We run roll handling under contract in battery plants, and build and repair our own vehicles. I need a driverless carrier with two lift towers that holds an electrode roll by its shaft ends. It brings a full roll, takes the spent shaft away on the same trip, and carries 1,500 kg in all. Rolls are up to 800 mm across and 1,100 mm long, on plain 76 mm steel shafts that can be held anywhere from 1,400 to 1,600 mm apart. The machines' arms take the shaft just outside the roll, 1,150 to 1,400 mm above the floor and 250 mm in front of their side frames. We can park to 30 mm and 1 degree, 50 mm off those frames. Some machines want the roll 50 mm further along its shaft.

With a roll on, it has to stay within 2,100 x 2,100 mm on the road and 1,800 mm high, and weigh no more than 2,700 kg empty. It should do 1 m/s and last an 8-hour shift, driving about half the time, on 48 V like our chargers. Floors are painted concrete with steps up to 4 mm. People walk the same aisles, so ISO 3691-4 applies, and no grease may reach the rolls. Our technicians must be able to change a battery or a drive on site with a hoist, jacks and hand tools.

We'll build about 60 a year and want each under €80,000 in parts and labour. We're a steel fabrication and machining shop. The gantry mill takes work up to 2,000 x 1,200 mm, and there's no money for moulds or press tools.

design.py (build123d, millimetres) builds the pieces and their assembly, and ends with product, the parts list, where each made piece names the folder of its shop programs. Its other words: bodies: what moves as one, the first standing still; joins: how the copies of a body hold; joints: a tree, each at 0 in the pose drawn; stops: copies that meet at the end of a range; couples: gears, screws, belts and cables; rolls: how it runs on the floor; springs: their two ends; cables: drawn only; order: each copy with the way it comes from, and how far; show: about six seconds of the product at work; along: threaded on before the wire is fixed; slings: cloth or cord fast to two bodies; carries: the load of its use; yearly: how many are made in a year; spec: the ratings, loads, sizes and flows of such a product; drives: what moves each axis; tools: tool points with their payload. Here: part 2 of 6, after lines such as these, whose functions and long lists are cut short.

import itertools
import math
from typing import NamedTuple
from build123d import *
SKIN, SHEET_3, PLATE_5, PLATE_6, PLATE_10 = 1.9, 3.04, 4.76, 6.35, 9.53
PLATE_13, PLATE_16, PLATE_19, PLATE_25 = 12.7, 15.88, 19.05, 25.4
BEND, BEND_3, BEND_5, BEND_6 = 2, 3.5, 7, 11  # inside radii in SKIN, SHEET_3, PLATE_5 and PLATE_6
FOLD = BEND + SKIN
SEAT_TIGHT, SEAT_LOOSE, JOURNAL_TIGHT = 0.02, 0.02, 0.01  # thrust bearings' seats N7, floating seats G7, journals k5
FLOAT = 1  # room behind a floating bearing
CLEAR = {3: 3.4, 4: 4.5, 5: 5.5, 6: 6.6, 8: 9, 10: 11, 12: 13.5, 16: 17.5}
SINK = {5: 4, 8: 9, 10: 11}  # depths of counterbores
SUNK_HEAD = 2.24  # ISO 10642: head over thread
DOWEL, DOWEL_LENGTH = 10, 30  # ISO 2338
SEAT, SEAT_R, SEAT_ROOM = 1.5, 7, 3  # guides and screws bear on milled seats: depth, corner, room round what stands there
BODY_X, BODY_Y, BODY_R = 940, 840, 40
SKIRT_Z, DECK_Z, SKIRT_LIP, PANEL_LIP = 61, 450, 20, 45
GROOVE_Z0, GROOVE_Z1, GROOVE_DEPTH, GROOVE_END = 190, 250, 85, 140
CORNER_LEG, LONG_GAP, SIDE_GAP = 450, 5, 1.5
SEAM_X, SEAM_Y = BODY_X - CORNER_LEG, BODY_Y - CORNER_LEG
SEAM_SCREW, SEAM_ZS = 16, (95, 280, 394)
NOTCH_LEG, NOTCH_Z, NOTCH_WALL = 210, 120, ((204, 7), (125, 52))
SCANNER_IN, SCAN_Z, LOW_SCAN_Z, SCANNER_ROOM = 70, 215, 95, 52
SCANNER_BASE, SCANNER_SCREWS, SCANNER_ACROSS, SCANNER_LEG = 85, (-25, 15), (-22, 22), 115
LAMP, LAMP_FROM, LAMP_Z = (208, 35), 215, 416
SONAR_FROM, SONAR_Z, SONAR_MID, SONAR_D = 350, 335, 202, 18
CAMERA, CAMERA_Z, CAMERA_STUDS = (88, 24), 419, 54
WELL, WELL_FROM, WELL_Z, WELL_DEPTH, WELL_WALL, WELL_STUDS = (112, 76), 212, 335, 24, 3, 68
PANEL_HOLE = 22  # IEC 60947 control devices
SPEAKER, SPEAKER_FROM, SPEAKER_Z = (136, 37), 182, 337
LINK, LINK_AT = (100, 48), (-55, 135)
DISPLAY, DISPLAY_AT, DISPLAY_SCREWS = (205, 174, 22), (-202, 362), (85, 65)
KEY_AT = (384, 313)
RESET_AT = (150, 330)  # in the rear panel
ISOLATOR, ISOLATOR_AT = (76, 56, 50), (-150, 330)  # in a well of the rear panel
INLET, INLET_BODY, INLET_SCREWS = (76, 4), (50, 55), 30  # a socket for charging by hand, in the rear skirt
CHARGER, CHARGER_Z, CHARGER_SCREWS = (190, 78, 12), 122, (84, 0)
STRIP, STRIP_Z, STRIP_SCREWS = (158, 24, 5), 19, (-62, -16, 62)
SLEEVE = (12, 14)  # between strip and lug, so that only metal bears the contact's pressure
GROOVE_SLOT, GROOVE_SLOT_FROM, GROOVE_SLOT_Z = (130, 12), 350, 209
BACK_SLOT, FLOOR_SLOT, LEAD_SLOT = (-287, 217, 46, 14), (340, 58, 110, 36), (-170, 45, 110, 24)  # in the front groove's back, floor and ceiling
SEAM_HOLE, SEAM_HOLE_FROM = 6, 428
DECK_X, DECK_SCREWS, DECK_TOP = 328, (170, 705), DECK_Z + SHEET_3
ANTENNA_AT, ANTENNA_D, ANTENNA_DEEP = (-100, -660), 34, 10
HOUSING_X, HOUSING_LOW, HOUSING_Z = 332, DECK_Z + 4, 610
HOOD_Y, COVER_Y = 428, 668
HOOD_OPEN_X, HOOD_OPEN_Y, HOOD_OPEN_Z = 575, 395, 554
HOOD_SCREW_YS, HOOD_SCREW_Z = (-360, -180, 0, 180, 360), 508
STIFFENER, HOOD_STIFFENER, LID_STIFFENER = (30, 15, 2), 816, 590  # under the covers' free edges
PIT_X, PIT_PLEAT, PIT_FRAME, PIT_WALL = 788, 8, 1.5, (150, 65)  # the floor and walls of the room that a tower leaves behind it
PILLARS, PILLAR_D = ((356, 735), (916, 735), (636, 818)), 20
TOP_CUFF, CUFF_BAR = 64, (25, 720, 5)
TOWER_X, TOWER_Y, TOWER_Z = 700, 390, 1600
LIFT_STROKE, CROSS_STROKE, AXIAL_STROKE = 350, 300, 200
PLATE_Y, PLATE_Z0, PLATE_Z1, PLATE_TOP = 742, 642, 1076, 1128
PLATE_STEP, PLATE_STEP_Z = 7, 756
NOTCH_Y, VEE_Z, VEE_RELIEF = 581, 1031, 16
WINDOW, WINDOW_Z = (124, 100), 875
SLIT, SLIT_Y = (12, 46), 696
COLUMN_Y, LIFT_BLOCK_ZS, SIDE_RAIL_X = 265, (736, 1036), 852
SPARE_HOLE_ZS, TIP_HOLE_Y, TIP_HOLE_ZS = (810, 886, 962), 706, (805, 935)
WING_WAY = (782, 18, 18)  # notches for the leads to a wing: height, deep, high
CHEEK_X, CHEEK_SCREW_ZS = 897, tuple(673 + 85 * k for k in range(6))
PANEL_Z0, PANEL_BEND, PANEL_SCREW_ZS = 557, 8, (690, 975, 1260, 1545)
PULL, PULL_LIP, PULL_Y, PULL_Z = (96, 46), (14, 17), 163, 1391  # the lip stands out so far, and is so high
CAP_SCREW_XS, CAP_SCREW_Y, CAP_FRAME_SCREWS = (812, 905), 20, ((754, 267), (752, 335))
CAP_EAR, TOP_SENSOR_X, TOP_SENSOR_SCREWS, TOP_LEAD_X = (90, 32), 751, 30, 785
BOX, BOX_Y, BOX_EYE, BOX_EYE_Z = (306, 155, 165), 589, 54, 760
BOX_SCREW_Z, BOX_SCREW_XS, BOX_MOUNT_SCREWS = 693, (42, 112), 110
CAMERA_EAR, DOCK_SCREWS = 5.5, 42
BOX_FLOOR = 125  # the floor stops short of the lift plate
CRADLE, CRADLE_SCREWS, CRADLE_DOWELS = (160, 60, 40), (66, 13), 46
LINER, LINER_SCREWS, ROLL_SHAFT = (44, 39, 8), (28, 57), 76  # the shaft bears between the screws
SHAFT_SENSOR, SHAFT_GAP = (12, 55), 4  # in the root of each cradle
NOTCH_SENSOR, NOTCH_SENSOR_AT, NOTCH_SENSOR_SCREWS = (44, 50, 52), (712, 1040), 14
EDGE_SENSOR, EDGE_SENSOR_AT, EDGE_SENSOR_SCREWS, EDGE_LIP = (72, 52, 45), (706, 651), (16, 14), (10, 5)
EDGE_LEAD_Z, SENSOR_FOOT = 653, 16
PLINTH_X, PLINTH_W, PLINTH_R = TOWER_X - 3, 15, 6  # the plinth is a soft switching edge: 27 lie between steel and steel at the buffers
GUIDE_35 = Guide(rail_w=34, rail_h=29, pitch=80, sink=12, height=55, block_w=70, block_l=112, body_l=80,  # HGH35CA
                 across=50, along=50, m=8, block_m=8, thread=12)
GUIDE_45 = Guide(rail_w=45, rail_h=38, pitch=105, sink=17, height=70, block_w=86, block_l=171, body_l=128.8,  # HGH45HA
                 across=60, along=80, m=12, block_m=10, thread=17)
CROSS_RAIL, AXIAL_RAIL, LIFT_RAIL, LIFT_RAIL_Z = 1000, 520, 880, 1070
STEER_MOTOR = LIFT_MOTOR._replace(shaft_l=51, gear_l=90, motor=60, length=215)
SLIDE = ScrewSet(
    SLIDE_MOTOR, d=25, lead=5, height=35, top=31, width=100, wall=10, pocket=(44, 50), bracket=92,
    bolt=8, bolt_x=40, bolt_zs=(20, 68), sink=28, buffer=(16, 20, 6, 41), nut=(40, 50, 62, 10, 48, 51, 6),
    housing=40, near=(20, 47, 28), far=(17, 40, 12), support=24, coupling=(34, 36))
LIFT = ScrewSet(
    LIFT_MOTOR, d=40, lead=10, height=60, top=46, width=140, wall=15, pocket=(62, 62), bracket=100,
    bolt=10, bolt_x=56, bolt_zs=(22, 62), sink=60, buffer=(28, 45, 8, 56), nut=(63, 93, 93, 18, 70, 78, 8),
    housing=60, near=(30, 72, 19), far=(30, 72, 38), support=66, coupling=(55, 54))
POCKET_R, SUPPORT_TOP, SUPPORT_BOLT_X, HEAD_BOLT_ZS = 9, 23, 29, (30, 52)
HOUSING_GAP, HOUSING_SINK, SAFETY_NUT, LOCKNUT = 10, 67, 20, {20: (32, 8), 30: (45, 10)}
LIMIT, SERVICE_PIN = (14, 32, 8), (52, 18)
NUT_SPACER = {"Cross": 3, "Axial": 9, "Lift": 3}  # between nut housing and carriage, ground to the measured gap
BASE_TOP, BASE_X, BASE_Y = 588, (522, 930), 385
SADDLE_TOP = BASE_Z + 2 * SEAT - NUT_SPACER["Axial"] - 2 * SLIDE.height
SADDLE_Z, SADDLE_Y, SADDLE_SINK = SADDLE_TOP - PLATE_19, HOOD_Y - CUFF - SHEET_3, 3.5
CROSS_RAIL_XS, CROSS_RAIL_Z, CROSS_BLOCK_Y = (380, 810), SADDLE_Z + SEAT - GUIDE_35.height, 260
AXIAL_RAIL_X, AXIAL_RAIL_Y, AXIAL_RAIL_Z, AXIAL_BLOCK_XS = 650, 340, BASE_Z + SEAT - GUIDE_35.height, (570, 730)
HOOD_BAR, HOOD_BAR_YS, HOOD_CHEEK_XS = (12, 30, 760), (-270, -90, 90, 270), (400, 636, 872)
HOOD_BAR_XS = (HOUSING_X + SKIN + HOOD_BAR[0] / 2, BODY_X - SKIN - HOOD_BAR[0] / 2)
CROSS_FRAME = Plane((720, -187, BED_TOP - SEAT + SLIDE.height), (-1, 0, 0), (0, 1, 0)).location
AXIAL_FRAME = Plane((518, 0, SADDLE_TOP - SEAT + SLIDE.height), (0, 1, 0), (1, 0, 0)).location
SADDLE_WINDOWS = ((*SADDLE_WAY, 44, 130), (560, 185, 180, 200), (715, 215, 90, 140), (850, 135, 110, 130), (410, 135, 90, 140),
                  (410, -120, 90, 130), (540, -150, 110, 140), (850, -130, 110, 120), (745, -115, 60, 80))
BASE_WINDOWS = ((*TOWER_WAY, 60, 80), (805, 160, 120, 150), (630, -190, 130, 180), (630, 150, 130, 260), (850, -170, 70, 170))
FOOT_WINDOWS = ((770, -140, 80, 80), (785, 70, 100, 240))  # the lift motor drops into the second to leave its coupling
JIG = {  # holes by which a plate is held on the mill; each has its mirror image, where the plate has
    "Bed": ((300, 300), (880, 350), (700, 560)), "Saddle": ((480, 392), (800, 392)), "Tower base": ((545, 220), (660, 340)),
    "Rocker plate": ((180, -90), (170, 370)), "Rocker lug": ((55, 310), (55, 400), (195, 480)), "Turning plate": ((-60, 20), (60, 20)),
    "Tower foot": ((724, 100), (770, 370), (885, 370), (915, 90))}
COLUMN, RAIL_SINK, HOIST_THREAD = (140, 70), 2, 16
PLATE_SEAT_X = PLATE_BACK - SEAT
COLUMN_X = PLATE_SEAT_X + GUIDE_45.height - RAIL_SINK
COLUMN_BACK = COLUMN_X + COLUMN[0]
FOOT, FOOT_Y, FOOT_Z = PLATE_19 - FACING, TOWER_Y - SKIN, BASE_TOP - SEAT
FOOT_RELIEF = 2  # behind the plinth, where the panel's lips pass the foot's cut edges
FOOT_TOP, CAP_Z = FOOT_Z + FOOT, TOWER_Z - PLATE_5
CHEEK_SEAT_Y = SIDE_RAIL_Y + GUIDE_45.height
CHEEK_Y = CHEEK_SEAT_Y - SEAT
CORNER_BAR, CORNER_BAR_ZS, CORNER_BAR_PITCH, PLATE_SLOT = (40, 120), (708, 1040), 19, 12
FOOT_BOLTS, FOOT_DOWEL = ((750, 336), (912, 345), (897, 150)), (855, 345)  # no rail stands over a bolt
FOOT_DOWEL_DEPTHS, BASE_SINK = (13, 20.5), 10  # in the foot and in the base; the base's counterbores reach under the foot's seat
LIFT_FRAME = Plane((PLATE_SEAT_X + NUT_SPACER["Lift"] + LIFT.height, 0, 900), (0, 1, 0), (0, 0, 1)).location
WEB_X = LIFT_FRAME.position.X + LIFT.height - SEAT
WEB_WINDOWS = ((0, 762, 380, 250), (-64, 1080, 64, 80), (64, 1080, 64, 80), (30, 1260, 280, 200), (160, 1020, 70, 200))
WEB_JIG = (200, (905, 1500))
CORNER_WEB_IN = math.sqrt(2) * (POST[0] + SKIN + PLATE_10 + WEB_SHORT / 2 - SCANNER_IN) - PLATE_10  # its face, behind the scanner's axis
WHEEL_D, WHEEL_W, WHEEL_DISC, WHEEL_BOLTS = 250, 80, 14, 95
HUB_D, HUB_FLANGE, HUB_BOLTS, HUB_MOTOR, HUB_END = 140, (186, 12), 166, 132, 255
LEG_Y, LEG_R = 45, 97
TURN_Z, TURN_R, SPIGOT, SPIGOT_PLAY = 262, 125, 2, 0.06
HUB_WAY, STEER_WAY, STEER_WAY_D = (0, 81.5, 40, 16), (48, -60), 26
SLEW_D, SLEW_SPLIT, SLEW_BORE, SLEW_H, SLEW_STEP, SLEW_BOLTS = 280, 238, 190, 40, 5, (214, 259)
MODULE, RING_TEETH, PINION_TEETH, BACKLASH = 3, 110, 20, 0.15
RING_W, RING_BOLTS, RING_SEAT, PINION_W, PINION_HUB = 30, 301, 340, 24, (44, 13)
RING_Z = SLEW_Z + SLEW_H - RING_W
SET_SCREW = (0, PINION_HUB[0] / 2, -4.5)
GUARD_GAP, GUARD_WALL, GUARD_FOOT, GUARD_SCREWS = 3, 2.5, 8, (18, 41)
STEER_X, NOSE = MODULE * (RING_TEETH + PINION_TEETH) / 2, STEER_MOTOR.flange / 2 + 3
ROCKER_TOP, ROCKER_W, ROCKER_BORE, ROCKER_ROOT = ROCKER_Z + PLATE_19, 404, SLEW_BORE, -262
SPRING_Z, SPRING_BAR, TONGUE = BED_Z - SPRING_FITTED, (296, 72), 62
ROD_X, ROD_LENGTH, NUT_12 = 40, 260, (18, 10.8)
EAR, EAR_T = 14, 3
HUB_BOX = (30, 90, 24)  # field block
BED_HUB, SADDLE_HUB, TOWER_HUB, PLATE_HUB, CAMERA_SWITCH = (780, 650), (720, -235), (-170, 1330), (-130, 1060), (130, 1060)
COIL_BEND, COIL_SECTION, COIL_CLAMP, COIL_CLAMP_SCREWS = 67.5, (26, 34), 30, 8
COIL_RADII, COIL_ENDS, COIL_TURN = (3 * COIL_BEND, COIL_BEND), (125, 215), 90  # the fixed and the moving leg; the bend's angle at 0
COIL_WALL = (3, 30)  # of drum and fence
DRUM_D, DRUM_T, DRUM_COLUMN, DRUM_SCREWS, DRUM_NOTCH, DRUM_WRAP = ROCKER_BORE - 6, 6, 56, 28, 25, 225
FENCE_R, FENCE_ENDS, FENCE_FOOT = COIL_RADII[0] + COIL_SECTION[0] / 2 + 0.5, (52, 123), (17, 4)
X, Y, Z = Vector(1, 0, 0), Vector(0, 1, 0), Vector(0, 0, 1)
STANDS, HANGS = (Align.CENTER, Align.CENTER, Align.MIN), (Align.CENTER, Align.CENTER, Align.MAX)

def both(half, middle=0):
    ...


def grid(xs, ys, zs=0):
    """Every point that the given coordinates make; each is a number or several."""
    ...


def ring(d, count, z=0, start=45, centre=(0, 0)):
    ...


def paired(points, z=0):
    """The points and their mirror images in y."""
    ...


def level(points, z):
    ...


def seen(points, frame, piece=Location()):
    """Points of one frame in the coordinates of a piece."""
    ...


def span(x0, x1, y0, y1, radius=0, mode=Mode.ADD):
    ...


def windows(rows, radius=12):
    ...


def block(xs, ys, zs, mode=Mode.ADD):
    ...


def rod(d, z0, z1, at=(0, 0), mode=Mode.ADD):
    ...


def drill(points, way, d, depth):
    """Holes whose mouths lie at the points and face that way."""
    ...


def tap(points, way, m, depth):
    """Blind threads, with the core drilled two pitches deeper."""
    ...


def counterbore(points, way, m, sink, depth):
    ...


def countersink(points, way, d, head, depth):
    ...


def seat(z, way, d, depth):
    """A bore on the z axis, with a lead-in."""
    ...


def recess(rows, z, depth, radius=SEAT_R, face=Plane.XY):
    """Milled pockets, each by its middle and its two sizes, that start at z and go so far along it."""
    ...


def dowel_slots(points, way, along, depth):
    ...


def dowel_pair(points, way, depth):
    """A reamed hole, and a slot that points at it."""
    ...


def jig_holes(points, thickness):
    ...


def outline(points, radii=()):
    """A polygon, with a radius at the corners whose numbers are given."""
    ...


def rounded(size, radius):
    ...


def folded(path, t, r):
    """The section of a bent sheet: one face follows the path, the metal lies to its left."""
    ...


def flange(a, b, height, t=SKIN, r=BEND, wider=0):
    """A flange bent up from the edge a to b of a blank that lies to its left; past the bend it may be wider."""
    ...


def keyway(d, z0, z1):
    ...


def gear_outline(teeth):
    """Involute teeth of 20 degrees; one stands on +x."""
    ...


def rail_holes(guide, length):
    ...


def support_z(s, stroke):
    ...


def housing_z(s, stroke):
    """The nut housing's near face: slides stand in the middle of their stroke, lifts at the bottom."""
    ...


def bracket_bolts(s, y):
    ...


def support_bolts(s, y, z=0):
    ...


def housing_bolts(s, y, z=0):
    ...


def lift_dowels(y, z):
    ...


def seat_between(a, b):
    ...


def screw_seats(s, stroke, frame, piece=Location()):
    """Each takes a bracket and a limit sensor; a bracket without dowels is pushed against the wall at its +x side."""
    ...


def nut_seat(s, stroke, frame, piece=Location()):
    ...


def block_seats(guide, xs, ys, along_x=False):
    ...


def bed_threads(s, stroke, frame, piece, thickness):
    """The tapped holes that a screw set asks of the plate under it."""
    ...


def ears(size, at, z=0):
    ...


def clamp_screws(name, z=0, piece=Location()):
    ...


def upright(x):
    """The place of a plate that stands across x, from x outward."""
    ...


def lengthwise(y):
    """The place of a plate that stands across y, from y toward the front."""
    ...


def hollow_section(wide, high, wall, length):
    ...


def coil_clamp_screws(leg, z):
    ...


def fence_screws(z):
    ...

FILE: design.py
def make_spring_bar():
    """It hangs on two rods, whose nuts wind the springs to their length."""
    with BuildPart() as bar:
        extrude(rounded(SPRING_BAR, 30), PLATE_13)
        drill(grid(both(ROD_X), 0, PLATE_13), Z, CLEAR[12], PLATE_13)
    return bar.part


def make_turning_plate():
    """The spigot centres it in the slewing ring; spigot, seat and the motor's pilot are cut in one set-up, after welding."""
    with BuildPart() as plate:
        with BuildSketch():
            Circle(TURN_R)
            span(0, STEER_X + NOSE, -NOSE, NOSE, 10)
        extrude(amount=PLATE_19)
        rod(2 * (TURN_R + SEAT_ROOM), PLATE_19 - SPIGOT, PLATE_19, mode=Mode.SUBTRACT)
        rod(SLEW_BORE - SPIGOT_PLAY, PLATE_19 - SPIGOT, PLATE_19)
        recess([HUB_WAY], PLATE_19, -PLATE_19)
        drill([(*STEER_WAY, PLATE_19)], Z, STEER_WAY_D, PLATE_19)
        jig_holes(paired(JIG["Turning plate"]), PLATE_19)
        tap(paired([(STEER_X + GUARD_SCREWS[0], GUARD_SCREWS[1])], PLATE_19), Z, 4, 10)
        drill([(STEER_X, 0, 0)], -Z, STEER_MOTOR.pilot, PLATE_19)
        drill(ring(STEER_MOTOR.bolts, 4, centre=(STEER_X, 0)), -Z, STEER_MOTOR.m, PLATE_19)
        drill(ring(SLEW_BOLTS[0], 6, 0, 0), -Z, CLEAR[8], PLATE_19)
        tap(ring(DRUM_SCREWS, 3, PLATE_19), Z, 5, 12)
    return plate.part


def make_wheel_leg():
    with BuildPart() as leg:
        with BuildSketch():
            Circle(LEG_R)
            span(-LEG_R, LEG_R, 0, TURN_Z - WHEEL_D / 2)
        extrude(amount=PLATE_25)
        seat(PLATE_25, Z, HUB_D, PLATE_25)
        drill(ring(HUB_BOLTS, 6, PLATE_25, 0), Z, 8, PLATE_25)
    return leg.part


def make_ring_gear():
    with BuildPart() as gear:
        extrude(gear_outline(RING_TEETH), RING_W, dir=Z)
        seat(RING_W, Z, SLEW_D, RING_W)
        drill(ring(RING_BOLTS, 6, RING_W, 30), Z, 8, RING_W)
    return gear.part


def make_pinion():
    bore = STEER_MOTOR.shaft
    with BuildPart() as pinion:
        extrude(gear_outline(PINION_TEETH), PINION_W, dir=Z)
        rod(PINION_HUB[0], -PINION_HUB[1], 0)
        seat(-PINION_HUB[1], -Z, bore, PINION_W + PINION_HUB[1])
        keyway(bore, -PINION_HUB[1], PINION_W)
        drill([SET_SCREW], Y, 6, PINION_HUB[0] / 2)
    return pinion.part


def make_pinion_guard():
    """Origin on the turning plate, under the pinion; it shuts the nip against the ring gear."""
    pinion_room, ring_room = (MODULE * (teeth + 2) / 2 + GUARD_GAP for teeth in (PINION_TEETH, RING_TEETH))
    inside, half = RING_Z + PINION_W + 1 - TURN_Z - PLATE_19, GUARD_SCREWS[1] + 6.5
    with BuildPart() as guard:
        with BuildSketch():
            Circle(pinion_room + GUARD_WALL)
            span(-pinion_room - 6, GUARD_SCREWS[0] + 6.5, -half, half, 6)
            with Locations((-STEER_X, 0)):
                Circle(ring_room, mode=Mode.SUBTRACT)
        extrude(amount=inside + GUARD_WALL)
        rod(2 * pinion_room, 0, inside, mode=Mode.SUBTRACT)
        counterbore(paired([GUARD_SCREWS], inside + GUARD_WALL), Z, 4, inside + GUARD_WALL - GUARD_FOOT, inside + GUARD_WALL)
    return guard.part


def curved_wall(section, start, angle):
    """A (radius, z) section, swept so far about z."""
    revolve(Rot(0, 0, start) * (Plane.XZ * outline(section)), Axis.Z, angle)


def make_chain_drum():
    """Origin on the turning plate. Its disc lies flush in the rocker's bore; past the chain's end, the cables dive through its notch."""
    top, r, (wall, high) = ROCKER_TOP - TURN_Z - PLATE_19, COIL_RADII[1] - COIL_SECTION[0] / 2 - 0.5, COIL_WALL
    with BuildPart() as drum:
        with BuildSketch(Plane.XY.offset(top).rotated((0, 0, COIL_ENDS[1]))):
            Circle(DRUM_D / 2)
            span(-DRUM_NOTCH, DRUM_D, COIL_CLAMP + 2, DRUM_D, 8, Mode.SUBTRACT)
        extrude(amount=-DRUM_T)
        rod(DRUM_COLUMN, 0, top)
        rod(DRUM_COLUMN - 2 * DRUM_T, DRUM_T, top, mode=Mode.SUBTRACT)
        curved_wall([(r - wall, top), (r, top), (r, top + high), (r - wall, top + high)], COIL_ENDS[1] - DRUM_WRAP, DRUM_WRAP)
        drill(ring(DRUM_SCREWS, 3, DRUM_T), Z, CLEAR[5], DRUM_T)
        drill(coil_clamp_screws(1, top), Z, CLEAR[4], DRUM_T)
    return drum.part


def make_chain_fence():
    """It keeps the fixed leg on its arc while the drum pushes the chain."""
    r, (wall, high), (wide, thick), (first, last) = FENCE_R, COIL_WALL, FENCE_FOOT, FENCE_ENDS
    with BuildPart() as fence:
        curved_wall([(r, 0), (r + wide, 0), (r + wide, thick), (r + wall, thick), (r + wall, high), (r, high)], first, last - first)
        drill(fence_screws(thick), Z, CLEAR[5], thick)
    return fence.part


# ---------------------------------------------------------------- Screw brackets
def cover_bolts(s, z):
    return ring(s.motor.bolts, 4, z)


def bearing_seat(bearing, deeper=0):
    """Across and deep. Thrust bearings are pressed home; the one at a screw's other end floats."""
    if bearing in (SLIDE.far, LIFT.near):
        return bearing[1] + SEAT_LOOSE, bearing[2] + deeper + FLOAT
    return bearing[1] - SEAT_TIGHT, bearing[2]


def buffer_spots(s, z):
    return grid(both(s.buffer[3]), 0, z)


def motor_bracket(s):
    with BuildPart() as bracket:
        block(both(s.width / 2), (-s.height, s.top), (0, s.bracket))
        with BuildSketch(Plane.XZ.offset(-s.top)):  # room for the coupling, and for a key to reach it
            span(*both(s.pocket[0] / 2), s.wall, s.wall + s.pocket[1], POCKET_R)
        extrude(amount=s.top, mode=Mode.SUBTRACT)
        seat(0, -Z, s.motor.pilot, s.bracket)
        seat(s.bracket, Z, *bearing_seat(s.near))
        tap(ring(s.motor.bolts, 4), -Z, s.motor.m, s.wall if s is SLIDE else s.wall - 1)
        if s is SLIDE:
            tap(cover_bolts(s, s.bracket), Z, s.motor.m, 2 * s.motor.m)
        tap(buffer_spots(s, s.bracket), Z, s.buffer[2], s.buffer[2] + 4)
        counterbore(bracket_bolts(s, s.top), Y, s.bolt, s.sink, s.top + s.height)
    return bracket.part


def make_slide_bracket():
    return motor_bracket(SLIDE)


def make_lift_bracket():
    return motor_bracket(LIFT)


def bearing_cover(s):
    with BuildPart() as cover:
        with BuildSketch():
            RectangleRounded(s.motor.flange, s.motor.flange, 5)
            Circle(s.motor.pilot / 2, mode=Mode.SUBTRACT)
        extrude(amount=PLATE_5)
        drill(cover_bolts(s, PLATE_5), Z, CLEAR[s.motor.m], PLATE_5)
    return cover.part


def make_slide_bearing_cover():
    return bearing_cover(SLIDE)


def make_lift_bearing_cover():
    return bearing_cover(LIFT)


def make_end_support():
    s = SLIDE
    with BuildPart() as support:
        block(both(s.width / 2), (-s.height, SUPPORT_TOP), (0, s.support))
        drill([(0, 0, 0)], -Z, s.far[1] - 6, s.support)
        seat(0, -Z, *bearing_seat(s.far, 4))
        tap(buffer_spots(s, 0), -Z, s.buffer[2], s.buffer[2] + 4)
        counterbore(support_bolts(s, SUPPORT_TOP), Y, s.bolt, s.sink - s.top + SUPPORT_TOP, SUPPORT_TOP + s.height)
    return support.part


def make_head_block():
    s = LIFT
    with BuildPart() as head:
        block(both(s.width / 2), (-s.height, s.top), (0, s.support))
        drill([(0, 0, s.support)], Z, s.motor.pilot, s.support)
        seat(s.support, Z, *bearing_seat(s.far))
        tap(cover_bolts(s, s.support), Z, s.motor.m, 14)
        tap(buffer_spots(s, 0), -Z, s.buffer[2], s.buffer[2] + 4)
        counterbore(support_bolts(s, s.top), Y, s.bolt, s.sink, s.top + s.height)
        dowel_pair(lift_dowels(-s.height, s.support / 2), -Y, 21)
    return head.part


def make_slide_nut_housing():
    s = SLIDE
    with BuildPart() as housing:
        block(both(s.width / 2), (HOUSING_GAP - s.height, s.height), (0, s.housing))
        seat(s.housing, Z, s.nut[0], s.housing)
        tap(ring(s.nut[5], 4, s.housing), Z, s.nut[6], 13)
        tap(housing_bolts(s, s.height), Y, s.bolt, 16)
    return housing.part


def make_lift_nut_housing():
    s, back = LIFT, HOUSING_GAP - LIFT.height
    with BuildPart() as housing:
        block(both(s.width / 2), (back, s.height), (0, s.housing))
        seat(0, -Z, s.nut[0], s.housing)
        tap(ring(s.nut[5], 4), -Z, s.nut[6], 15)
        counterbore(housing_bolts(s, back), -Y, s.bolt, HOUSING_SINK, s.height - back)
        drill(lift_dowels(s.height, s.housing / 2), Y, DOWEL, 17)
    return housing.part


def nut_spacer(s, kind):
    thick = NUT_SPACER[kind]
    with BuildPart() as spacer:
        extrude(rounded((s.width, s.housing), 2), thick)
        drill(grid(both(s.bolt_x), both(s.housing / 4), thick), Z, CLEAR[s.bolt], thick)
        if s is LIFT:
            drill(lift_dowels(0, thick), Z, DOWEL + 1, thick)
    return spacer.part


def make_cross_spacer():
    return nut_spacer(SLIDE, "Cross")


def make_axial_spacer():
    return nut_spacer(SLIDE, "Axial")


def make_lift_spacer():
    return nut_spacer(LIFT, "Lift")


# ---------------------------------------------------------------- Slides
def block_bolts(guide, xs, ys, z):
    """The four screws of each block, for blocks that run along the plate's second coordinate."""
    return [p for x, y, _ in grid(xs, ys) for p in grid(both(guide.across / 2, x), both(guide.along / 2, y), z)]


def slide_nut_bolts(stroke, frame, z):
    return level(seen(housing_bolts(SLIDE, 0, housing_z(SLIDE, stroke)), frame), z)


def cross_block_bolts(z):
    return block_bolts(GUIDE_35, CROSS_RAIL_XS, both(CROSS_BLOCK_Y), z)


def saddle_seats():
    """Under it, then on top."""
    under = block_seats(GUIDE_35, CROSS_RAIL_XS, both(CROSS_BLOCK_Y)) + [nut_seat(SLIDE, CROSS_STROKE, CROSS_FRAME)]
    return under, screw_seats(SLIDE, AXIAL_STROKE, AXIAL_FRAME)


def make_saddle():
    with BuildPart() as saddle:
        with BuildSketch():
            span(HOUSING_X + SKIN, BODY_X - SKIN, -SADDLE_Y, SADDLE_Y, 6)
            windows(SADDLE_WINDOWS, 20)
        extrude(amount=PLATE_19)
        recess(saddle_seats()[0], 0, SEAT)
        recess(saddle_seats()[1], PLATE_19, -SEAT)
        jig_holes(paired(JIG["Saddle"]), PLATE_19)
        counterbore(cross_block_bolts(PLATE_19) + slide_nut_bolts(CROSS_STROKE, CROSS_FRAME, PLATE_19), Z, 8, SADDLE_SINK, PLATE_19)
        bed_threads(SLIDE, AXIAL_STROKE, AXIAL_FRAME, Location(), PLATE_19)
        drill(ears(HUB_BOX, SADDLE_HUB, PLATE_19), Z, 5, PLATE_19)
        drill(level(clamp_screws("Saddle clamp"), PLATE_19), Z, 5, PLATE_19)
        drill(level(clamp_screws("Hanging clamp"), PLATE_19), Z, CLEAR[5], PLATE_19)
        tap(grid(HOOD_BAR_XS, HOOD_BAR_YS, PLATE_19), Z, 5, 12)
        for side in (-1, 1):
            tap(grid(HOOD_CHEEK_XS, side * SADDLE_Y, PLATE_19 / 2), Y * side, 5, 11)
    return saddle.part


def make_hood_bar():
    with BuildPart() as bar:
        block(both(HOOD_BAR[0] / 2), both(HOOD_BAR[2] / 2), (0, HOOD_BAR[1]))
        drill(grid(HOOD_BAR[0] / 2, HOOD_SCREW_YS, HOOD_SCREW_Z - SADDLE_TOP), X, 5, HOOD_BAR[0])
        drill(grid(0, HOOD_BAR_YS, HOOD_BAR[1]), Z, CLEAR[5], HOOD_BAR[1])
    return bar.part


def make_hood_cheek():
    """It props hood and apron, and takes the cuff of a cross bellows."""
    top = HOUSING_Z - SKIN
    with BuildPart() as cheek:
        with BuildSketch():
            span(HOUSING_X + SKIN, BODY_X - SKIN, SADDLE_Z, top, BEND + 1)
            windows([(x, (SADDLE_TOP + top) / 2, 170, 70) for x in both(192, HOOD_CHEEK_XS[1]) + HOOD_CHEEK_XS[1:2]], 15)
        extrude(amount=SHEET_3)
        drill(grid(HOOD_CHEEK_XS, SADDLE_Z + PLATE_19 / 2, SHEET_3), Z, CLEAR[5], SHEET_3)
    return cheek.part


def make_hood_stiffener():
    return hollow_section(*STIFFENER, HOOD_STIFFENER)


def make_lid_stiffener():
    return hollow_section(*STIFFENER, LID_STIFFENER)


def axial_block_bolts(z):
    return block_bolts(GUIDE_35, AXIAL_BLOCK_XS, both(AXIAL_RAIL_Y), z)


def base_seats():
    return block_seats(GUIDE_35, AXIAL_BLOCK_XS, both(AXIAL_RAIL_Y), True) + [nut_seat(SLIDE, AXIAL_STROKE, AXIAL_FRAME)]


def foot_seat():
    """On top, parallel to the blocks' seats; it runs out at three edges."""
    past = 2 * SEAT_R
    return [seat_between((PLINTH_X - SEAT_R, -BASE_Y - past), (BASE_X[1] + past, BASE_Y + past))]


def make_tower_base():
    with BuildPart() as base:
        with BuildSketch():
            span(*BASE_X, -BASE_Y, BASE_Y, 6)
            windows(BASE_WINDOWS, 20)
        extrude(amount=PLATE_25)
        recess(base_seats(), 0, SEAT)
        recess(foot_seat(), PLATE_25, -SEAT)
        jig_holes(paired(JIG["Tower base"]), PLATE_25)
        counterbore(axial_block_bolts(PLATE_25) + slide_nut_bolts(AXIAL_STROKE, AXIAL_FRAME, PLATE_25), Z, 8, BASE_SINK, PLATE_25)
        drill(paired(FOOT_BOLTS, PLATE_25), Z, 16, PLATE_25)
        dowel_pair(paired([FOOT_DOWEL], PLATE_25), Z, FOOT_DOWEL_DEPTHS[1])
        countersink(level(clamp_screws("Base clamp"), PLATE_25), Z, CLEAR[5], 5 * SUNK_HEAD, PLATE_25)
    return base.part


def make_hood():
    """It comes off toward the trough, and the apron outward, with the tower in place."""
    with BuildPart() as hood:
        extrude(Plane.XZ * folded([(HOOD_OPEN_X, HOUSING_Z), (HOUSING_X, HOUSING_Z), (HOUSING_X, HOUSING_LOW)], SKIN, BEND), HOOD_Y, both=True)
        drill(grid(HOUSING_X, HOOD_SCREW_YS, HOOD_SCREW_Z), -X, CLEAR[5] + 0.5, SKIN)
    return hood.part


def make_hood_apron():
    with BuildPart() as apron:
        extrude(Plane.XZ * folded([(BODY_X, HOUSING_LOW), (BODY_X, HOUSING_Z), (HOOD_OPEN_X + 1, HOUSING_Z)], SKIN, BEND), HOOD_Y, both=True)
        block((HOOD_OPEN_X, BODY_X), both(HOOD_OPEN_Y), (HOOD_OPEN_Z, HOUSING_Z), Mode.SUBTRACT)
        drill(grid(BODY_X, HOOD_SCREW_YS, HOOD_SCREW_Z), X, CLEAR[5] + 0.5, SKIN)
    return apron.part


def make_pit_wall():
    """It lies flush with the apron's opening, so that the tower passes no edge there."""
    with BuildPart() as wall:
        extrude(outline([(0, 0), (-PIT_WALL[0], 0), (-PIT_WALL[0], -PIT_WALL[1]), (0, -PIT_WALL[1])], [(BEND + 0.5, range(4))]), SKIN)
    return wall.part


def make_end_cover_wall():
    with BuildPart() as wall:
        extrude(folded([(BODY_X, COVER_Y), (BODY_X, BODY_Y), (HOUSING_X, BODY_Y), (HOUSING_X, COVER_Y)], SKIN, BODY_R - SKIN),
                HOUSING_Z - SKIN - HOUSING_LOW)
    return wall.part


def make_end_cover_lid():
    with BuildPart() as lid:
        extrude(outline([(BODY_X, COVER_Y), (BODY_X, BODY_Y), (HOUSING_X, BODY_Y), (HOUSING_X, COVER_Y)], [(BODY_R, (1, 2))]), SKIN)
        drill(level(PILLARS, SKIN), Z, CLEAR[6] + 0.4, SKIN)
    return lid.part


# ---------------------------------------------------------------- Tower
def make_tower_foot():
    """Its underside is faced after welding; the rails' grooves are then milled square to it."""
    half = [(COLUMN_BACK, FOOT_Y - FOOT_RELIEF), (CHEEK_X, FOOT_Y - FOOT_RELIEF), (CHEEK_X - 3 * FOOT_RELIEF, FOOT_Y), (PLINTH_X, FOOT_Y)]
    with BuildPart() as foot:
        with BuildSketch():
            add(outline([*half, *((x, -y) for x, y in reversed(half))], [(PLINTH_R, (3, 4)), (12, (0, 7))]))
            windows(FOOT_WINDOWS, 20)
        extrude(amount=FOOT)
        drill(paired(FOOT_BOLTS, FOOT), Z, CLEAR[16], FOOT)
        drill(paired([FOOT_DOWEL]), -Z, DOWEL, FOOT_DOWEL_DEPTHS[0])
        jig_holes(paired(JIG["Tower foot"]), FOOT)
    return foot.part


def rail_grooves(side):
    """The two faces of a column that take rails, each with its groove; the rail is pushed against one wall."""
    size = (GUIDE_45.rail_w + SEAT_ROOM, LIFT_RAIL + 2 * SEAT_R + 2)
    groove = [(SEAT_ROOM / 2, LIFT_RAIL_Z - FOOT_TOP, *size)]
    faces = (((-COLUMN[0] / 2, 0, 0), -X), ((SIDE_RAIL_X - COLUMN_X - COLUMN[0] / 2, side * COLUMN[1] / 2, 0), Y * side))
    return [(Plane(at, Z.cross(out), out), groove) for at, out in faces]


def column(side):
    """Origin in the middle of its foot; the side rail lies on the face that looks to side."""
    middle, top = COLUMN_X + COLUMN[0] / 2, CAP_Z - FOOT_TOP
    rail_zs = [LIFT_RAIL_Z + v - FOOT_TOP for v in rail_holes(GUIDE_45, LIFT_RAIL)]
    with BuildPart() as bar:
        Box(*COLUMN, top, align=STANDS)
        for face, groove in rail_grooves(side):
            recess(groove, 0, -RAIL_SINK, face=face)
            tap(seen(grid(0, rail_zs, -RAIL_SINK), face.location), face.z_dir, GUIDE_45.m, 23)
        tap(grid(COLUMN[0] / 2, 0, [z - FOOT_TOP for z in PANEL_SCREW_ZS]), X, 6, 13)
        tap(grid([x - middle for x in CAP_SCREW_XS], both(CAP_SCREW_Y), top), Z, 6, 14)
        tap([(0, 0, top)], Z, HOIST_THREAD, 30)  # for an eye bolt, to hoist the tower whole
    return bar.part


def make_front_column():
    return column(-1)


def make_rear_column():
    return column(1)


def head_dowels(y):
    return lift_dowels(y, support_z(LIFT, LIFT_STROKE) + LIFT.support / 2)

def web_seats():
    return screw_seats(LIFT, LIFT_STROKE, LIFT_FRAME, upright(WEB_X))


def make_tower_web():
    with BuildPart() as web:
        with BuildSketch():
            span(*both(COLUMN_Y - COLUMN[1] / 2), FOOT_TOP, CAP_Z - 5)
            windows(WEB_WINDOWS, 20)
        extrude(amount=PLATE_16)
        recess(web_seats(), 0, SEAT)
        jig_holes(grid(both(WEB_JIG[0]), WEB_JIG[1]), PLATE_16)
        bed_threads(LIFT, LIFT_STROKE, LIFT_FRAME, upright(WEB_X), PLATE_16)
        drill(seen(head_dowels(-LIFT.height), LIFT_FRAME, upright(WEB_X)), -Z, DOWEL, 10)
        raised = LIFT_FRAME.position.Z + housing_z(LIFT, LIFT_STROKE) + LIFT_STROKE  # a pin under the nut housing holds the lift up while its motor is out
        drill([(SERVICE_PIN[0], raised - SERVICE_PIN[1] / 2 - 2, 0)], -Z, SERVICE_PIN[1], PLATE_16)
        drill(ears(HUB_BOX, TOWER_HUB), -Z, 5, PLATE_16)
        drill(clamp_screws("Web clamp", 0, upright(WEB_X)), -Z, CLEAR[5], PLATE_16)
    return web.part


def make_tower_panel():
    """Origin on its inner face."""
    lip = CHEEK_X + 2 - COLUMN_BACK
    with BuildPart() as panel:
        extrude(Pos(0, 0, PANEL_Z0) * folded([(lip, -TOWER_Y), (SKIN, -TOWER_Y), (SKIN, TOWER_Y), (lip, TOWER_Y)], SKIN, PANEL_BEND),
                CAP_Z - PANEL_Z0)
        drill(grid(SKIN, both(COLUMN_Y), PANEL_SCREW_ZS), X, CLEAR[6] + 0.4, SKIN)
        with BuildSketch(Plane.YZ):
            with Locations(*((y, PULL_Z) for y in both(PULL_Y))):
                RectangleRounded(PULL[0] - 8, PULL[1] - 8, 3)
        extrude(amount=SKIN, mode=Mode.SUBTRACT)
    return panel.part


def cap_screws(z):
    return paired([(x, y) for x in CAP_SCREW_XS for y in both(CAP_SCREW_Y, COLUMN_Y)], z)


def top_sensor_screws(side, z):
    return grid(both(TOP_SENSOR_SCREWS, TOP_SENSOR_X), side * (TOWER_Y + CAP_EAR[1] / 2 + 1), z)


def make_tower_cap():
    """The ear looks to the front on both towers: the left cap lies upside down."""
    back, (near, far), ear = COLUMN_BACK + SKIN, both(CAP_EAR[0] / 2, TOP_SENSOR_X), -TOWER_Y - CAP_EAR[1]
    edge = [(TOWER_X, -TOWER_Y), (near, -TOWER_Y), (near, ear), (far, ear), (far, -TOWER_Y), (back, -TOWER_Y), (back, TOWER_Y), (TOWER_X, TOWER_Y)]
    with BuildPart() as cap:
        extrude(outline(edge, [(4, (2, 3)), (PANEL_BEND + SKIN, (5, 6))]), PLATE_5)
        drill(cap_screws(PLATE_5), Z, CLEAR[6], PLATE_5)
        drill(paired(CAP_FRAME_SCREWS, PLATE_5) + top_sensor_screws(-1, PLATE_5), Z, CLEAR[5], PLATE_5)
    return cap.part


def make_cuff_bar():
    """It clamps the bellows' cuff under the cap."""
    with BuildPart() as bar:
        block((TOWER_X + TOP_CUFF - CUFF_BAR[0], TOWER_X + TOP_CUFF), both(CUFF_BAR[1] / 2), (-CUFF_BAR[2], 0))
        drill(paired(CAP_FRAME_SCREWS), Z, 5, CUFF_BAR[2])
    return bar.part


# ---------------------------------------------------------------- Lift carriage
def cheek_screws(z):
    return grid(-CHEEK_Y - PLATE_19 / 2, CHEEK_SCREW_ZS, z)


def cradle_screws(y, z):
    return grid(both(CRADLE_SCREWS[0], y), both(CRADLE_SCREWS[1], PLATE_Z1 - CRADLE[1] / 2), z)


def cradle_dowels(y, z):
    return grid(both(CRADLE_DOWELS, y), VEE_Z, z)


def dock_camera_screws(y, z):
    return grid(both(DOCK_SCREWS, y), BOX_EYE_Z, z)


def box_mount_screws(y, z):
    return grid(both(BOX_MOUNT_SCREWS, y), BOX_SCREW_Z, z)


def notch_sensor_screws(side, z):
    return grid(side * NOTCH_SENSOR_AT[0], both(NOTCH_SENSOR_SCREWS, NOTCH_SENSOR_AT[1]), z)


def edge_sensor_screws(side, z):
    return grid(both(EDGE_SENSOR_SCREWS[0], side * EDGE_SENSOR_AT[0]), EDGE_SENSOR_AT[1] + EDGE_SENSOR_SCREWS[1], z)


def corner_bar_screws(first):
    """The heights of every other screw: those into the plate, or those into the cheek."""
    return [z + CORNER_BAR_PITCH * (k - 2.5) for z in CORNER_BAR_ZS for k in range(first, 6, 2)]


def plate_seats():
    """On its back: for the blocks, the nut's spacer, and each cheek's edge."""
    low, high, outer = PLATE_Z0 - 2 * SEAT_R, PLATE_TOP + 2 * SEAT_R, TOWER_Y + SEAT_ROOM
    strips = [seat_between((-outer, low), (SEAT_ROOM - CHEEK_Y, high)), seat_between((CHEEK_SEAT_Y - CORNER_BAR[0] - SEAT_ROOM, low), (outer, high))]
    return [*block_seats(GUIDE_45, both(COLUMN_Y), LIFT_BLOCK_ZS), nut_seat(LIFT, LIFT_STROKE, LIFT_FRAME, upright(TOWER_X)), *strips]


def plate_slots():
    """The nut housing's dowels carry the load, and leave the plate free sideways."""
    middle = housing_z(LIFT, LIFT_STROKE) + LIFT.housing / 2
    return level(seen(lift_dowels(0, middle), LIFT_FRAME, upright(TOWER_X)), PLATE_25 - SEAT)


def tip_holes():
    return grid(both(TIP_HOLE_Y), TIP_HOLE_ZS)


def lift_plate(window):
    """z = 0 is the face that looks at the roll."""
    mouth = PLATE_Z1 - VEE_Z
    half = [(PLATE_Y - PLATE_STEP, PLATE_Z0), (PLATE_Y - PLATE_STEP, PLATE_STEP_Z), (PLATE_Y, PLATE_STEP_Z), (PLATE_Y, PLATE_Z1),
            (NOTCH_Y + mouth, PLATE_Z1), (NOTCH_Y, VEE_Z), (NOTCH_Y - mouth, PLATE_Z1), (TOWER_Y, PLATE_Z1), (TOWER_Y, PLATE_TOP)]
    nut, floor = housing_z(LIFT, LIFT_STROKE), PLATE_25 - SEAT
    with BuildPart() as plate:
        with BuildSketch():
            add(outline([*half, *((-y, z) for y, z in reversed(half))], [(3, (1, 7, 10, 16)), (6, (3, 14))]))
            with Locations(*((y, VEE_Z) for y in both(NOTCH_Y))):
                Circle(VEE_RELIEF / 2, mode=Mode.SUBTRACT)
            with Locations(*((y, PLATE_Z1) for y in both(SLIT_Y))):
                SlotOverall(2 * SLIT[1], SLIT[0], rotation=90, mode=Mode.SUBTRACT)
            if window:
                windows([(-NOTCH_Y, WINDOW_Z, *WINDOW)], 5)
        extrude(amount=PLATE_25)
        recess(plate_seats(), PLATE_25, -SEAT)
        counterbore(block_bolts(GUIDE_45, both(COLUMN_Y), LIFT_BLOCK_ZS, 0), -Z, 10, SINK[10], PLATE_25)
        counterbore(cheek_screws(0), -Z, 10, SINK[10], PLATE_25)
        drill(grid([y for c in both(COLUMN_Y) for y in both(GUIDE_45.across / 2, c)], SPARE_HOLE_ZS), -Z, 6, PLATE_25)  # they hold the plate on the mill
        drill(tip_holes(), -Z, 6, PLATE_25)
        tap(level(seen(housing_bolts(LIFT, 0, nut), LIFT_FRAME, upright(TOWER_X)), floor), Z, 10, 17)
        dowel_slots(plate_slots(), Z, X, PLATE_SLOT)
        tap(grid(CHEEK_SEAT_Y - CORNER_BAR[0] / 2, corner_bar_screws(0), floor), Z, 8, 16)
        tap(ears(HUB_BOX, PLATE_HUB, PLATE_25) + ears(HUB_BOX, CAMERA_SWITCH, PLATE_25) + clamp_screws("Plate clamp", 0, upright(TOWER_X)), Z, 5, 11)
        for side in (-1, 1):
            tap(cradle_screws(side * NOTCH_Y, PLATE_25), Z, 8, 16)
            drill(cradle_dowels(side * NOTCH_Y, PLATE_25), Z, DOWEL, 13)
            tap(box_mount_screws(side * BOX_Y, PLATE_25), Z, 6, 12)
            tap(dock_camera_screws(side * BOX_Y, PLATE_25), Z, 4, 9)
            tap(notch_sensor_screws(side, PLATE_25), Z, 5, 11)
            tap(edge_sensor_screws(side, 0), -Z, 5, 11)
            drill([(side * EDGE_SENSOR_AT[0], EDGE_LEAD_Z, 0)], -Z, 7, PLATE_25)  # the edge sensor's lead
    return plate.part


def make_lift_plate():
    return lift_plate(False)


def make_window_plate():
    return lift_plate(True)


def cheek_spare_holes(z):
    return grid(both(GUIDE_45.across / 2, SIDE_RAIL_X - PLATE_SEAT_X), SPARE_HOLE_ZS, z)


def cheek_seats(bolted):
    """In the inner face: right across it for the blocks, and along its edge for the fixed cheek's corner bars."""
    wide = CHEEK_X - PLATE_SEAT_X
    seats = [(wide / 2, z, wide + 4 * SEAT_R, high) for _, z, _, high in block_seats(GUIDE_45, 0, LIFT_BLOCK_ZS)]
    strip = seat_between((-2 * SEAT_R, PLATE_Z0 - 2 * SEAT_R), (CORNER_BAR[0] + SEAT_ROOM, PLATE_TOP + 2 * SEAT_R))
    return seats if bolted else [*seats, strip]


def cheek(bolted):
    """Origin on the milled edge that meets the lift plate; z = 0 is the bolted cheek's inner face, and the fixed cheek's outer one."""
    outer, inner, way = (PLATE_19, 0, Z) if bolted else (0, PLATE_19, -Z)
    with BuildPart() as plate:
        with BuildSketch():
            span(0, CHEEK_X - PLATE_SEAT_X, PLATE_Z0, PLATE_TOP)
            span(*both(WING_WAY[1]), *both(WING_WAY[2] / 2, WING_WAY[0]), 4, Mode.SUBTRACT)
        extrude(amount=PLATE_19)
        recess(cheek_seats(bolted), inner, SEAT * way.Z)
        counterbore(block_bolts(GUIDE_45, SIDE_RAIL_X - PLATE_SEAT_X, LIFT_BLOCK_ZS, outer), way, 10, SINK[10], PLATE_19)
        drill(cheek_spare_holes(outer), way, 6, PLATE_19)
        if bolted:
            tap(grid(0, CHEEK_SCREW_ZS, PLATE_19 / 2), -X, 10, 20)
        else:
            tap(grid(CORNER_BAR[0] / 2, corner_bar_screws(1), PLATE_19 - SEAT), Z, 8, 11)
    return plate.part


def make_bolted_cheek():
    """It finds its place on its blocks before the screws through the lift plate are tightened."""
    return cheek(True)


def make_fixed_cheek():
    """Its blocks give the carriage its place sideways."""
    return cheek(False)


def make_corner_bar():
    """Origin half way up the square edge that lies between lift plate and fixed cheek."""
    side, long = CORNER_BAR
    zs = [[z - CORNER_BAR_ZS[0] for z in corner_bar_screws(first)[:3]] for first in (0, 1)]
    with BuildPart() as bar:
        block((0, side), (-side, 0), both(long / 2))
        counterbore(grid(side, -side / 2, zs[0]), X, 8, SINK[8], side)
        counterbore(grid(side / 2, -side, zs[1]), -Y, 8, SINK[8], side)
    return bar.part


def flank(side):
    """On a flank of the cradle's V: the origin is the apex, x runs up the flank, z stands on it."""
    return Plane((0, VEE_Z - PLATE_Z1, CRADLE[2] / 2), (side, 1, 0), (-side, 1, 0)).location


def make_cradle():
    """Origin in the middle of its top edge, on the lift plate's back."""
    half, mouth = CRADLE[0] / 2, PLATE_Z1 - VEE_Z
    with BuildPart() as cradle:
        with BuildSketch():
            add(outline([(-half, 0), (-half, -CRADLE[1]), (half, -CRADLE[1]), (half, 0), (mouth, 0), (0, -mouth), (-mouth, 0)],
                        [(VEE_RELIEF / 2 + 1, (5,))]))
        extrude(amount=CRADLE[2])
        counterbore(seen(cradle_screws(0, CRADLE[2]), Pos(0, -PLATE_Z1)), Z, 8, SINK[8], CRADLE[2])
        dowel_pair(seen(cradle_dowels(0, 0), Pos(0, -PLATE_Z1)), -Z, 20)
        drill([(0, -CRADLE[1], CRADLE[2] / 2)], -Y, SHAFT_SENSOR[0], CRADLE[1])
        for side in (-1, 1):
            tap(seen(grid(LINER_SCREWS, 0), flank(side)), Vector(-side, 1, 0).normalized(), 5, 10)
    return cradle.part


def make_liner():
    """A polyurethane pad that grips the roll's shaft lengthwise, and lets it yaw and tilt; the screws' heads lie under its face."""
    with BuildPart() as liner:
        block(both(LINER[0] / 2, sum(LINER_SCREWS) / 2), both(LINER[1] / 2), (0, LINER[2]))
        counterbore(grid(LINER_SCREWS, 0, LINER[2]), Z, 5, SINK[5], LINER[2])
    return liner.part


def box_screws(side, x, z=0):
    """In the box's coordinates: x along the wing, y up from its middle, z from the lift plate's back."""
    return grid(side * x, BOX_SCREW_Z - PLATE_Z0 - BOX[1] / 2, [z + v for v in BOX_SCREW_XS])


def make_wing_box():
    """Origin in the middle of its outer face; z runs to the lift plate."""
    x, y = BOX[0] / 2 - FOLD, BOX[1] / 2 - FOLD
    rim = [(-x, -y), (x, -y), (x, y), (-x, y)]
    with BuildPart() as box:
        extrude(outline(rim), SKIN)
        for k, (a, b) in enumerate(zip(rim, rim[1:] + rim[:1])):
            flange(a, b, BOX[2] - 0.5 if k else BOX_FLOOR, wider=FOLD if k % 2 else BEND - 0.5)
        drill([(0, BOX_EYE_Z - PLATE_Z0 - BOX[1] / 2, SKIN)], Z, BOX_EYE, SKIN)
        drill([(u, v, BOX[2] - w) for u, v, w in box_screws(1, BOX[0] / 2)], X, CLEAR[5], BOX[0])
        for side in (-1, 1):  # leads pass against the plate
            block(both(6, side * (NOTCH_SENSOR_AT[0] - BOX_Y)), (y, BOX[1] / 2), (BOX[2] - WING_WAY[1], BOX[2]), Mode.SUBTRACT)
        block(both(BOX[0] / 2), both(6, WING_WAY[0] - PLATE_Z0 - BOX[1] / 2), (BOX[2] - WING_WAY[1], BOX[2]), Mode.SUBTRACT)
    return box.part


def make_box_mount():
    """The box's two free side flanges spring over its legs."""
    half, low = BOX[0] / 2 - SKIN, BOX_SCREW_Z - PLATE_Z0 - BOX[1] / 2
    with BuildPart() as mount:
        extrude(Plane.XZ.offset(-low - 20) * folded([(-half, 130), (-half, 0), (half, 0), (half, 130)], PLATE_6, BEND_6), 40)
        drill(box_screws(1, half), X, 5, 2 * half)
        drill(seen(box_mount_screws(0, PLATE_6), Pos(0, -PLATE_Z0 - BOX[1] / 2)), Z, CLEAR[6] + 0.4, PLATE_6)
    return mount.part


# ---------------------------------------------------------------- White panels and deck
# A face's coordinates: x along it, y up from the floor, z out of it.
ON_FACE = lengthwise(0)
ON_LEGS = (lengthwise(0), upright(0))  # of a corner at the origin, whose legs run to -x and +y


def along_leg(leg, distance):
    return distance if leg else -distance


def cut_out(face, at, size, radius=2):
    extrude(face * Pos(*at) * rounded(size, radius), -SKIN, mode=Mode.SUBTRACT)


def pierce(face, points, d):
    drill(seen(level(points, 0), face), Plane(face).z_dir, d, SKIN)


def well_opening(face, at):
    cut_out(face, at, WELL, 4)
    pierce(face, grid(both(WELL_STUDS, at[0]), at[1]), 4)


def skirt(seam, gap):
    """The lower panel between two corners, with the groove's floor and back."""
    with BuildPart() as panel:
        path = [(GROOVE_DEPTH, GROOVE_Z1), (GROOVE_DEPTH, GROOVE_Z0), (0, GROOVE_Z0), (0, SKIRT_Z), (SKIRT_LIP, SKIRT_Z)]
        extrude(Plane.YZ * folded(path, SKIN, BEND), seam - gap, both=True)
        pierce(ON_FACE, grid(both(seam - SEAM_SCREW), SEAM_ZS[0]), CLEAR[6] + 0.4)
    return panel.part


def middle_panel(seam, gap):
    """The upper panel between two corners, with the groove's ceiling."""
    with BuildPart() as panel:
        path = [(PANEL_LIP, DECK_Z), (0, DECK_Z), (0, GROOVE_Z1), (GROOVE_DEPTH + SKIN, GROOVE_Z1)]
        extrude(Plane.YZ * folded(path, SKIN, BEND), seam - gap, both=True)
        pierce(ON_FACE, grid(both(seam - SEAM_SCREW), SEAM_ZS[1:]), CLEAR[6] + 0.4)
        cut_out(ON_FACE, (0, CAMERA_Z), (CAMERA[0] + 0.6, CAMERA[1] + 0.6), CAMERA[1] / 2)
        pierce(ON_FACE, grid(both(CAMERA_STUDS), CAMERA_Z), 4)
        pierce(ON_FACE, [(SONAR_MID, CAMERA_Z)], SONAR_D + 0.3)
    return panel.part


def display_screws(z):
    return grid(both(DISPLAY_SCREWS[0], DISPLAY_AT[0]), both(DISPLAY_SCREWS[1], DISPLAY_AT[1]), z)


def strip_screws(side, z):
    return grid([side * x for x in STRIP_SCREWS], side * STRIP_Z, z)


def make_front_panel():
    with BuildPart() as panel:
        add(middle_panel(SEAM_X, LONG_GAP))
        pierce(ON_FACE, display_screws(0), CLEAR[4])
        cut_out(ON_FACE, DISPLAY_AT, (96, 56), 8)  # the display's plugs
        pierce(ON_FACE, [KEY_AT], PANEL_HOLE + 0.3)
        cut_out(Pos(0, 0, GROOVE_Z1 + SKIN), LEAD_SLOT[:2], LEAD_SLOT[2:], 8)
    return panel.part


def make_front_skirt():
    with BuildPart() as panel:
        add(skirt(SEAM_X, LONG_GAP))
        pierce(ON_FACE, grid(both(CHARGER_SCREWS[0]), CHARGER_Z), CLEAR[5])
        cut_out(ON_FACE, (0, CHARGER_Z), (96, 66), 8)  # the charging leads
        cut_out(Pos(0, GROOVE_DEPTH) * ON_FACE, BACK_SLOT[:2], BACK_SLOT[2:])
        cut_out(Pos(0, 0, GROOVE_Z0), FLOOR_SLOT[:2], FLOOR_SLOT[2:])
    return panel.part


def make_rear_panel():
    with BuildPart() as panel:
        add(middle_panel(SEAM_X, LONG_GAP))
        well_opening(ON_FACE, ISOLATOR_AT)
        pierce(ON_FACE, [RESET_AT], PANEL_HOLE + 0.3)
    return panel.part


def inlet_screws(z, middle=0):
    return grid(both(INLET_SCREWS), both(INLET_SCREWS, middle), z)


def make_rear_skirt():
    with BuildPart() as panel:
        add(skirt(SEAM_X, LONG_GAP))
        pierce(ON_FACE, [(0, CHARGER_Z)], INLET_BODY[0] + 1)
        pierce(ON_FACE, inlet_screws(0, CHARGER_Z), CLEAR[4])
    return panel.part


def make_side_panel():
    return middle_panel(SEAM_Y, SIDE_GAP)


def make_side_skirt():
    with BuildPart() as panel:
        add(skirt(SEAM_Y, SIDE_GAP))
        cut_out(ON_FACE, LINK_AT, (LINK[0] + 0.6, LINK[1] + 0.6))
    return panel.part


def corner_skin(z0, z1, stop_leg=None):
    with BuildPart() as skin:
        extrude(Pos(0, 0, z0) * folded([(-CORNER_LEG, 0), (0, 0), (0, CORNER_LEG)], SKIN, BODY_R - SKIN), z1 - z0)
        for leg, face in enumerate(ON_LEGS):
            pierce(face, grid(along_leg(leg, CORNER_LEG - SEAM_SCREW), [z for z in SEAM_ZS if z0 < z < z1]), CLEAR[6] + 0.4)
            if stop_leg is not None:
                cut_out(face, (along_leg(leg, LAMP_FROM), LAMP_Z), (LAMP[0] + 0.6, LAMP[1] + 0.6))
                pierce(face, [(along_leg(leg, SONAR_FROM), SONAR_Z)], SONAR_D + 0.3)
            if leg == stop_leg:
                well_opening(face, (along_leg(leg, WELL_FROM), WELL_Z))
    return skin.part


def make_upper_corner():
    return corner_skin(GROOVE_Z1, DECK_Z, 0)


def make_lower_corner():
    return corner_skin(SKIRT_Z, GROOVE_Z0)


def make_notched_corner():
    with BuildPart() as skin:
        add(corner_skin(SKIRT_Z, DECK_Z, 0))
        block((-CORNER_LEG, -GROOVE_END), (0, SKIN), (GROOVE_Z0, GROOVE_Z1), Mode.SUBTRACT)
        block((-SKIN, 0), (GROOVE_END, CORNER_LEG), (GROOVE_Z0, GROOVE_Z1), Mode.SUBTRACT)
        block((-NOTCH_LEG, 0), (0, NOTCH_LEG), (SKIRT_Z, NOTCH_Z), Mode.SUBTRACT)
        cut_out(ON_LEGS[1], (SPEAKER_FROM, SPEAKER_Z), (SPEAKER[0] + 0.6, SPEAKER[1] + 0.6))
        pierce(ON_LEGS[1], [(SEAM_HOLE_FROM, SONAR_Z)], SEAM_HOLE)
    return skin.part


def scanner_room():
    """Cuts the room in which a corner slides over its scanner."""
    with Locations(Pos(-SCANNER_IN - 100 / math.sqrt(2), SCANNER_IN + 100 / math.sqrt(2))):
        SlotCenterToCenter(200, 2 * SCANNER_ROOM, rotation=-45, mode=Mode.SUBTRACT)


def groove_ledge(depth):
    with BuildPart() as ledge:
        with BuildSketch():
            add(outline([(-CORNER_LEG, SKIN), (-SKIN, SKIN), (-SKIN, CORNER_LEG), (-depth, CORNER_LEG), (-depth, depth), (-CORNER_LEG, depth)],
                        [(BODY_R - SKIN, (1,))]))
            scanner_room()
        extrude(amount=SKIN)
    return ledge.part


def make_groove_ceiling():
    return groove_ledge(GROOVE_DEPTH + SKIN)


def make_groove_floor():
    depth, high = GROOVE_DEPTH - BEND, GROOVE_Z1 - GROOVE_Z0 + SKIN
    start = depth + SCANNER_ROOM * math.sqrt(2)
    with BuildPart() as floor:
        add(groove_ledge(depth))
        flange((-start, depth), (-CORNER_LEG, depth), high)
        flange((-depth, CORNER_LEG), (-depth, start), high)
        cut_out(upright(-GROOVE_DEPTH), (GROOVE_SLOT_FROM, GROOVE_SLOT_Z - GROOVE_Z0 + SKIN), GROOVE_SLOT)
    return floor.part


def make_groove_liner():
    """Origin behind the groove's closed end, half way up; z runs out to the skin."""
    half, length, deep = (GROOVE_Z1 - GROOVE_Z0) / 2 - BEND, CORNER_LEG - GROOVE_END, GROOVE_DEPTH
    rim = [(-length, -half), (-BEND, -half), (-BEND, half + FOLD), (-length, half + FOLD)]
    with BuildPart() as liner:
        extrude(outline(rim), SKIN)
        flange(*rim[:2], deep)
        flange(rim[1], (-BEND, half), deep, wider=BEND - 0.5)
        cut_out(Pos(0, 0, SKIN), (GROOVE_END - GROOVE_SLOT_FROM, GROOVE_SLOT_Z - (GROOVE_Z0 + GROOVE_Z1) / 2), GROOVE_SLOT)
    return liner.part


def make_groove_strip():
    """It closes the liner's open side."""
    with BuildPart() as strip:
        with BuildSketch():
            span(GROOVE_END - CORNER_LEG, SKIN, SKIN, GROOVE_DEPTH)
        extrude(amount=SKIN)
    return strip.part


def make_notch_roof():
    """Drawn upside down, with its two walls pointing up."""
    (a, b), (c, d) = NOTCH_WALL
    with BuildPart() as roof:
        with BuildSketch():
            add(outline([(-a, SKIN), (-SKIN, SKIN), (-SKIN, a), (-b, a), (-d, c), (-c, d), (-a, b)], [(BODY_R - SKIN, (1,))]))
            with Locations((-SCANNER_IN - 5, SCANNER_IN + 5)):
                Circle(SCANNER_ROOM - 4, mode=Mode.SUBTRACT)
        extrude(amount=SKIN)
        flange((-c, d), (-a, b), NOTCH_Z + SKIN - SKIRT_Z)
        flange((-b, a), (-d, c), NOTCH_Z + SKIN - SKIRT_Z)
    return roof.part


def deck_screws(z):
    return grid(both(DECK_SCREWS[0]), both(DECK_SCREWS[1]), z)


def make_deck():
    """It lifts out between the housings, for battery and switchgear."""
    with BuildPart() as deck:
        with BuildSketch():
            RectangleRounded(2 * DECK_X, 2 * (BODY_Y - BEND), 3)
        extrude(amount=SHEET_3)
        drill(level([ANTENNA_AT], SHEET_3), Z, ANTENNA_D, SHEET_3)
        countersink(deck_screws(SHEET_3), Z, CLEAR[4], 4 * SUNK_HEAD, SHEET_3)
    return deck.part


def make_switch_well():
    """Origin in the middle of its opening, on the skin's inner face."""
    with BuildPart() as well:
        with BuildSketch():
            RectangleRounded(2 * WELL_STUDS + 16, 30, 6)
        extrude(amount=-WELL_WALL)
        with BuildSketch():
            RectangleRounded(WELL[0] + 2 * WELL_WALL, WELL[1] + 2 * WELL_WALL, 4 + WELL_WALL)
        extrude(amount=-WELL_DEPTH - WELL_WALL)
        with BuildSketch():
            RectangleRounded(*WELL, 4)
        extrude(amount=-WELL_DEPTH, mode=Mode.SUBTRACT)
        drill([(0, 0, -WELL_DEPTH)], Z, PANEL_HOLE + 0.5, WELL_WALL)
        drill(grid(both(WELL_STUDS), 0), Z, CLEAR[4], WELL_WALL)
    return well.part


def make_charging_block():
    wide, high, thick = CHARGER
    with BuildPart() as insulator:
        Box(wide, high, thick, align=STANDS)
        drill(grid(both(CHARGER_SCREWS[0]), 0), -Z, 5, thick)
        for side in (-1, 1):
            first, lead, last = strip_screws(side, thick)
            tap([first, last], Z, 4, 8.2)  # blind, so that no live screw looks at the skirt
            drill([lead], Z, SLEEVE[0] + 0.2, thick)
    return insulator.part


def make_contact_sleeve():
    with BuildPart() as sleeve:
        rod(SLEEVE[0], 0, SLEEVE[1])
        rod(CLEAR[6], 0, SLEEVE[1], mode=Mode.SUBTRACT)
    return sleeve.part


def make_charging_strip():
    with BuildPart() as strip:
        Box(*STRIP, align=STANDS)
        first, lead, last = grid(STRIP_SCREWS, 0, STRIP[2])
        countersink([first, last], Z, CLEAR[4], 4 * SUNK_HEAD, STRIP[2])
        countersink([lead], Z, CLEAR[6], 6 * SUNK_HEAD, STRIP[2])
    return strip.part


def make_scanner_bracket():
    """In the scanner's coordinates: x looks out of the corner, z = 0 is the scan plane."""
    with BuildPart() as bracket:
        path = [(30, -SCANNER_BASE), (-CORNER_WEB_IN, -SCANNER_BASE), (-CORNER_WEB_IN, -SCANNER_LEG - EAR)]
        extrude(Plane.XZ * folded(path, PLATE_5, BEND_5), 35, both=True)
        drill(grid(SCANNER_SCREWS, SCANNER_ACROSS, -SCANNER_BASE), Z, CLEAR[5], PLATE_5)
        drill(grid(-CORNER_WEB_IN, SCANNER_ACROSS, -SCANNER_LEG), -X, CLEAR[6] + 0.4, PLATE_5)
    return bracket.part
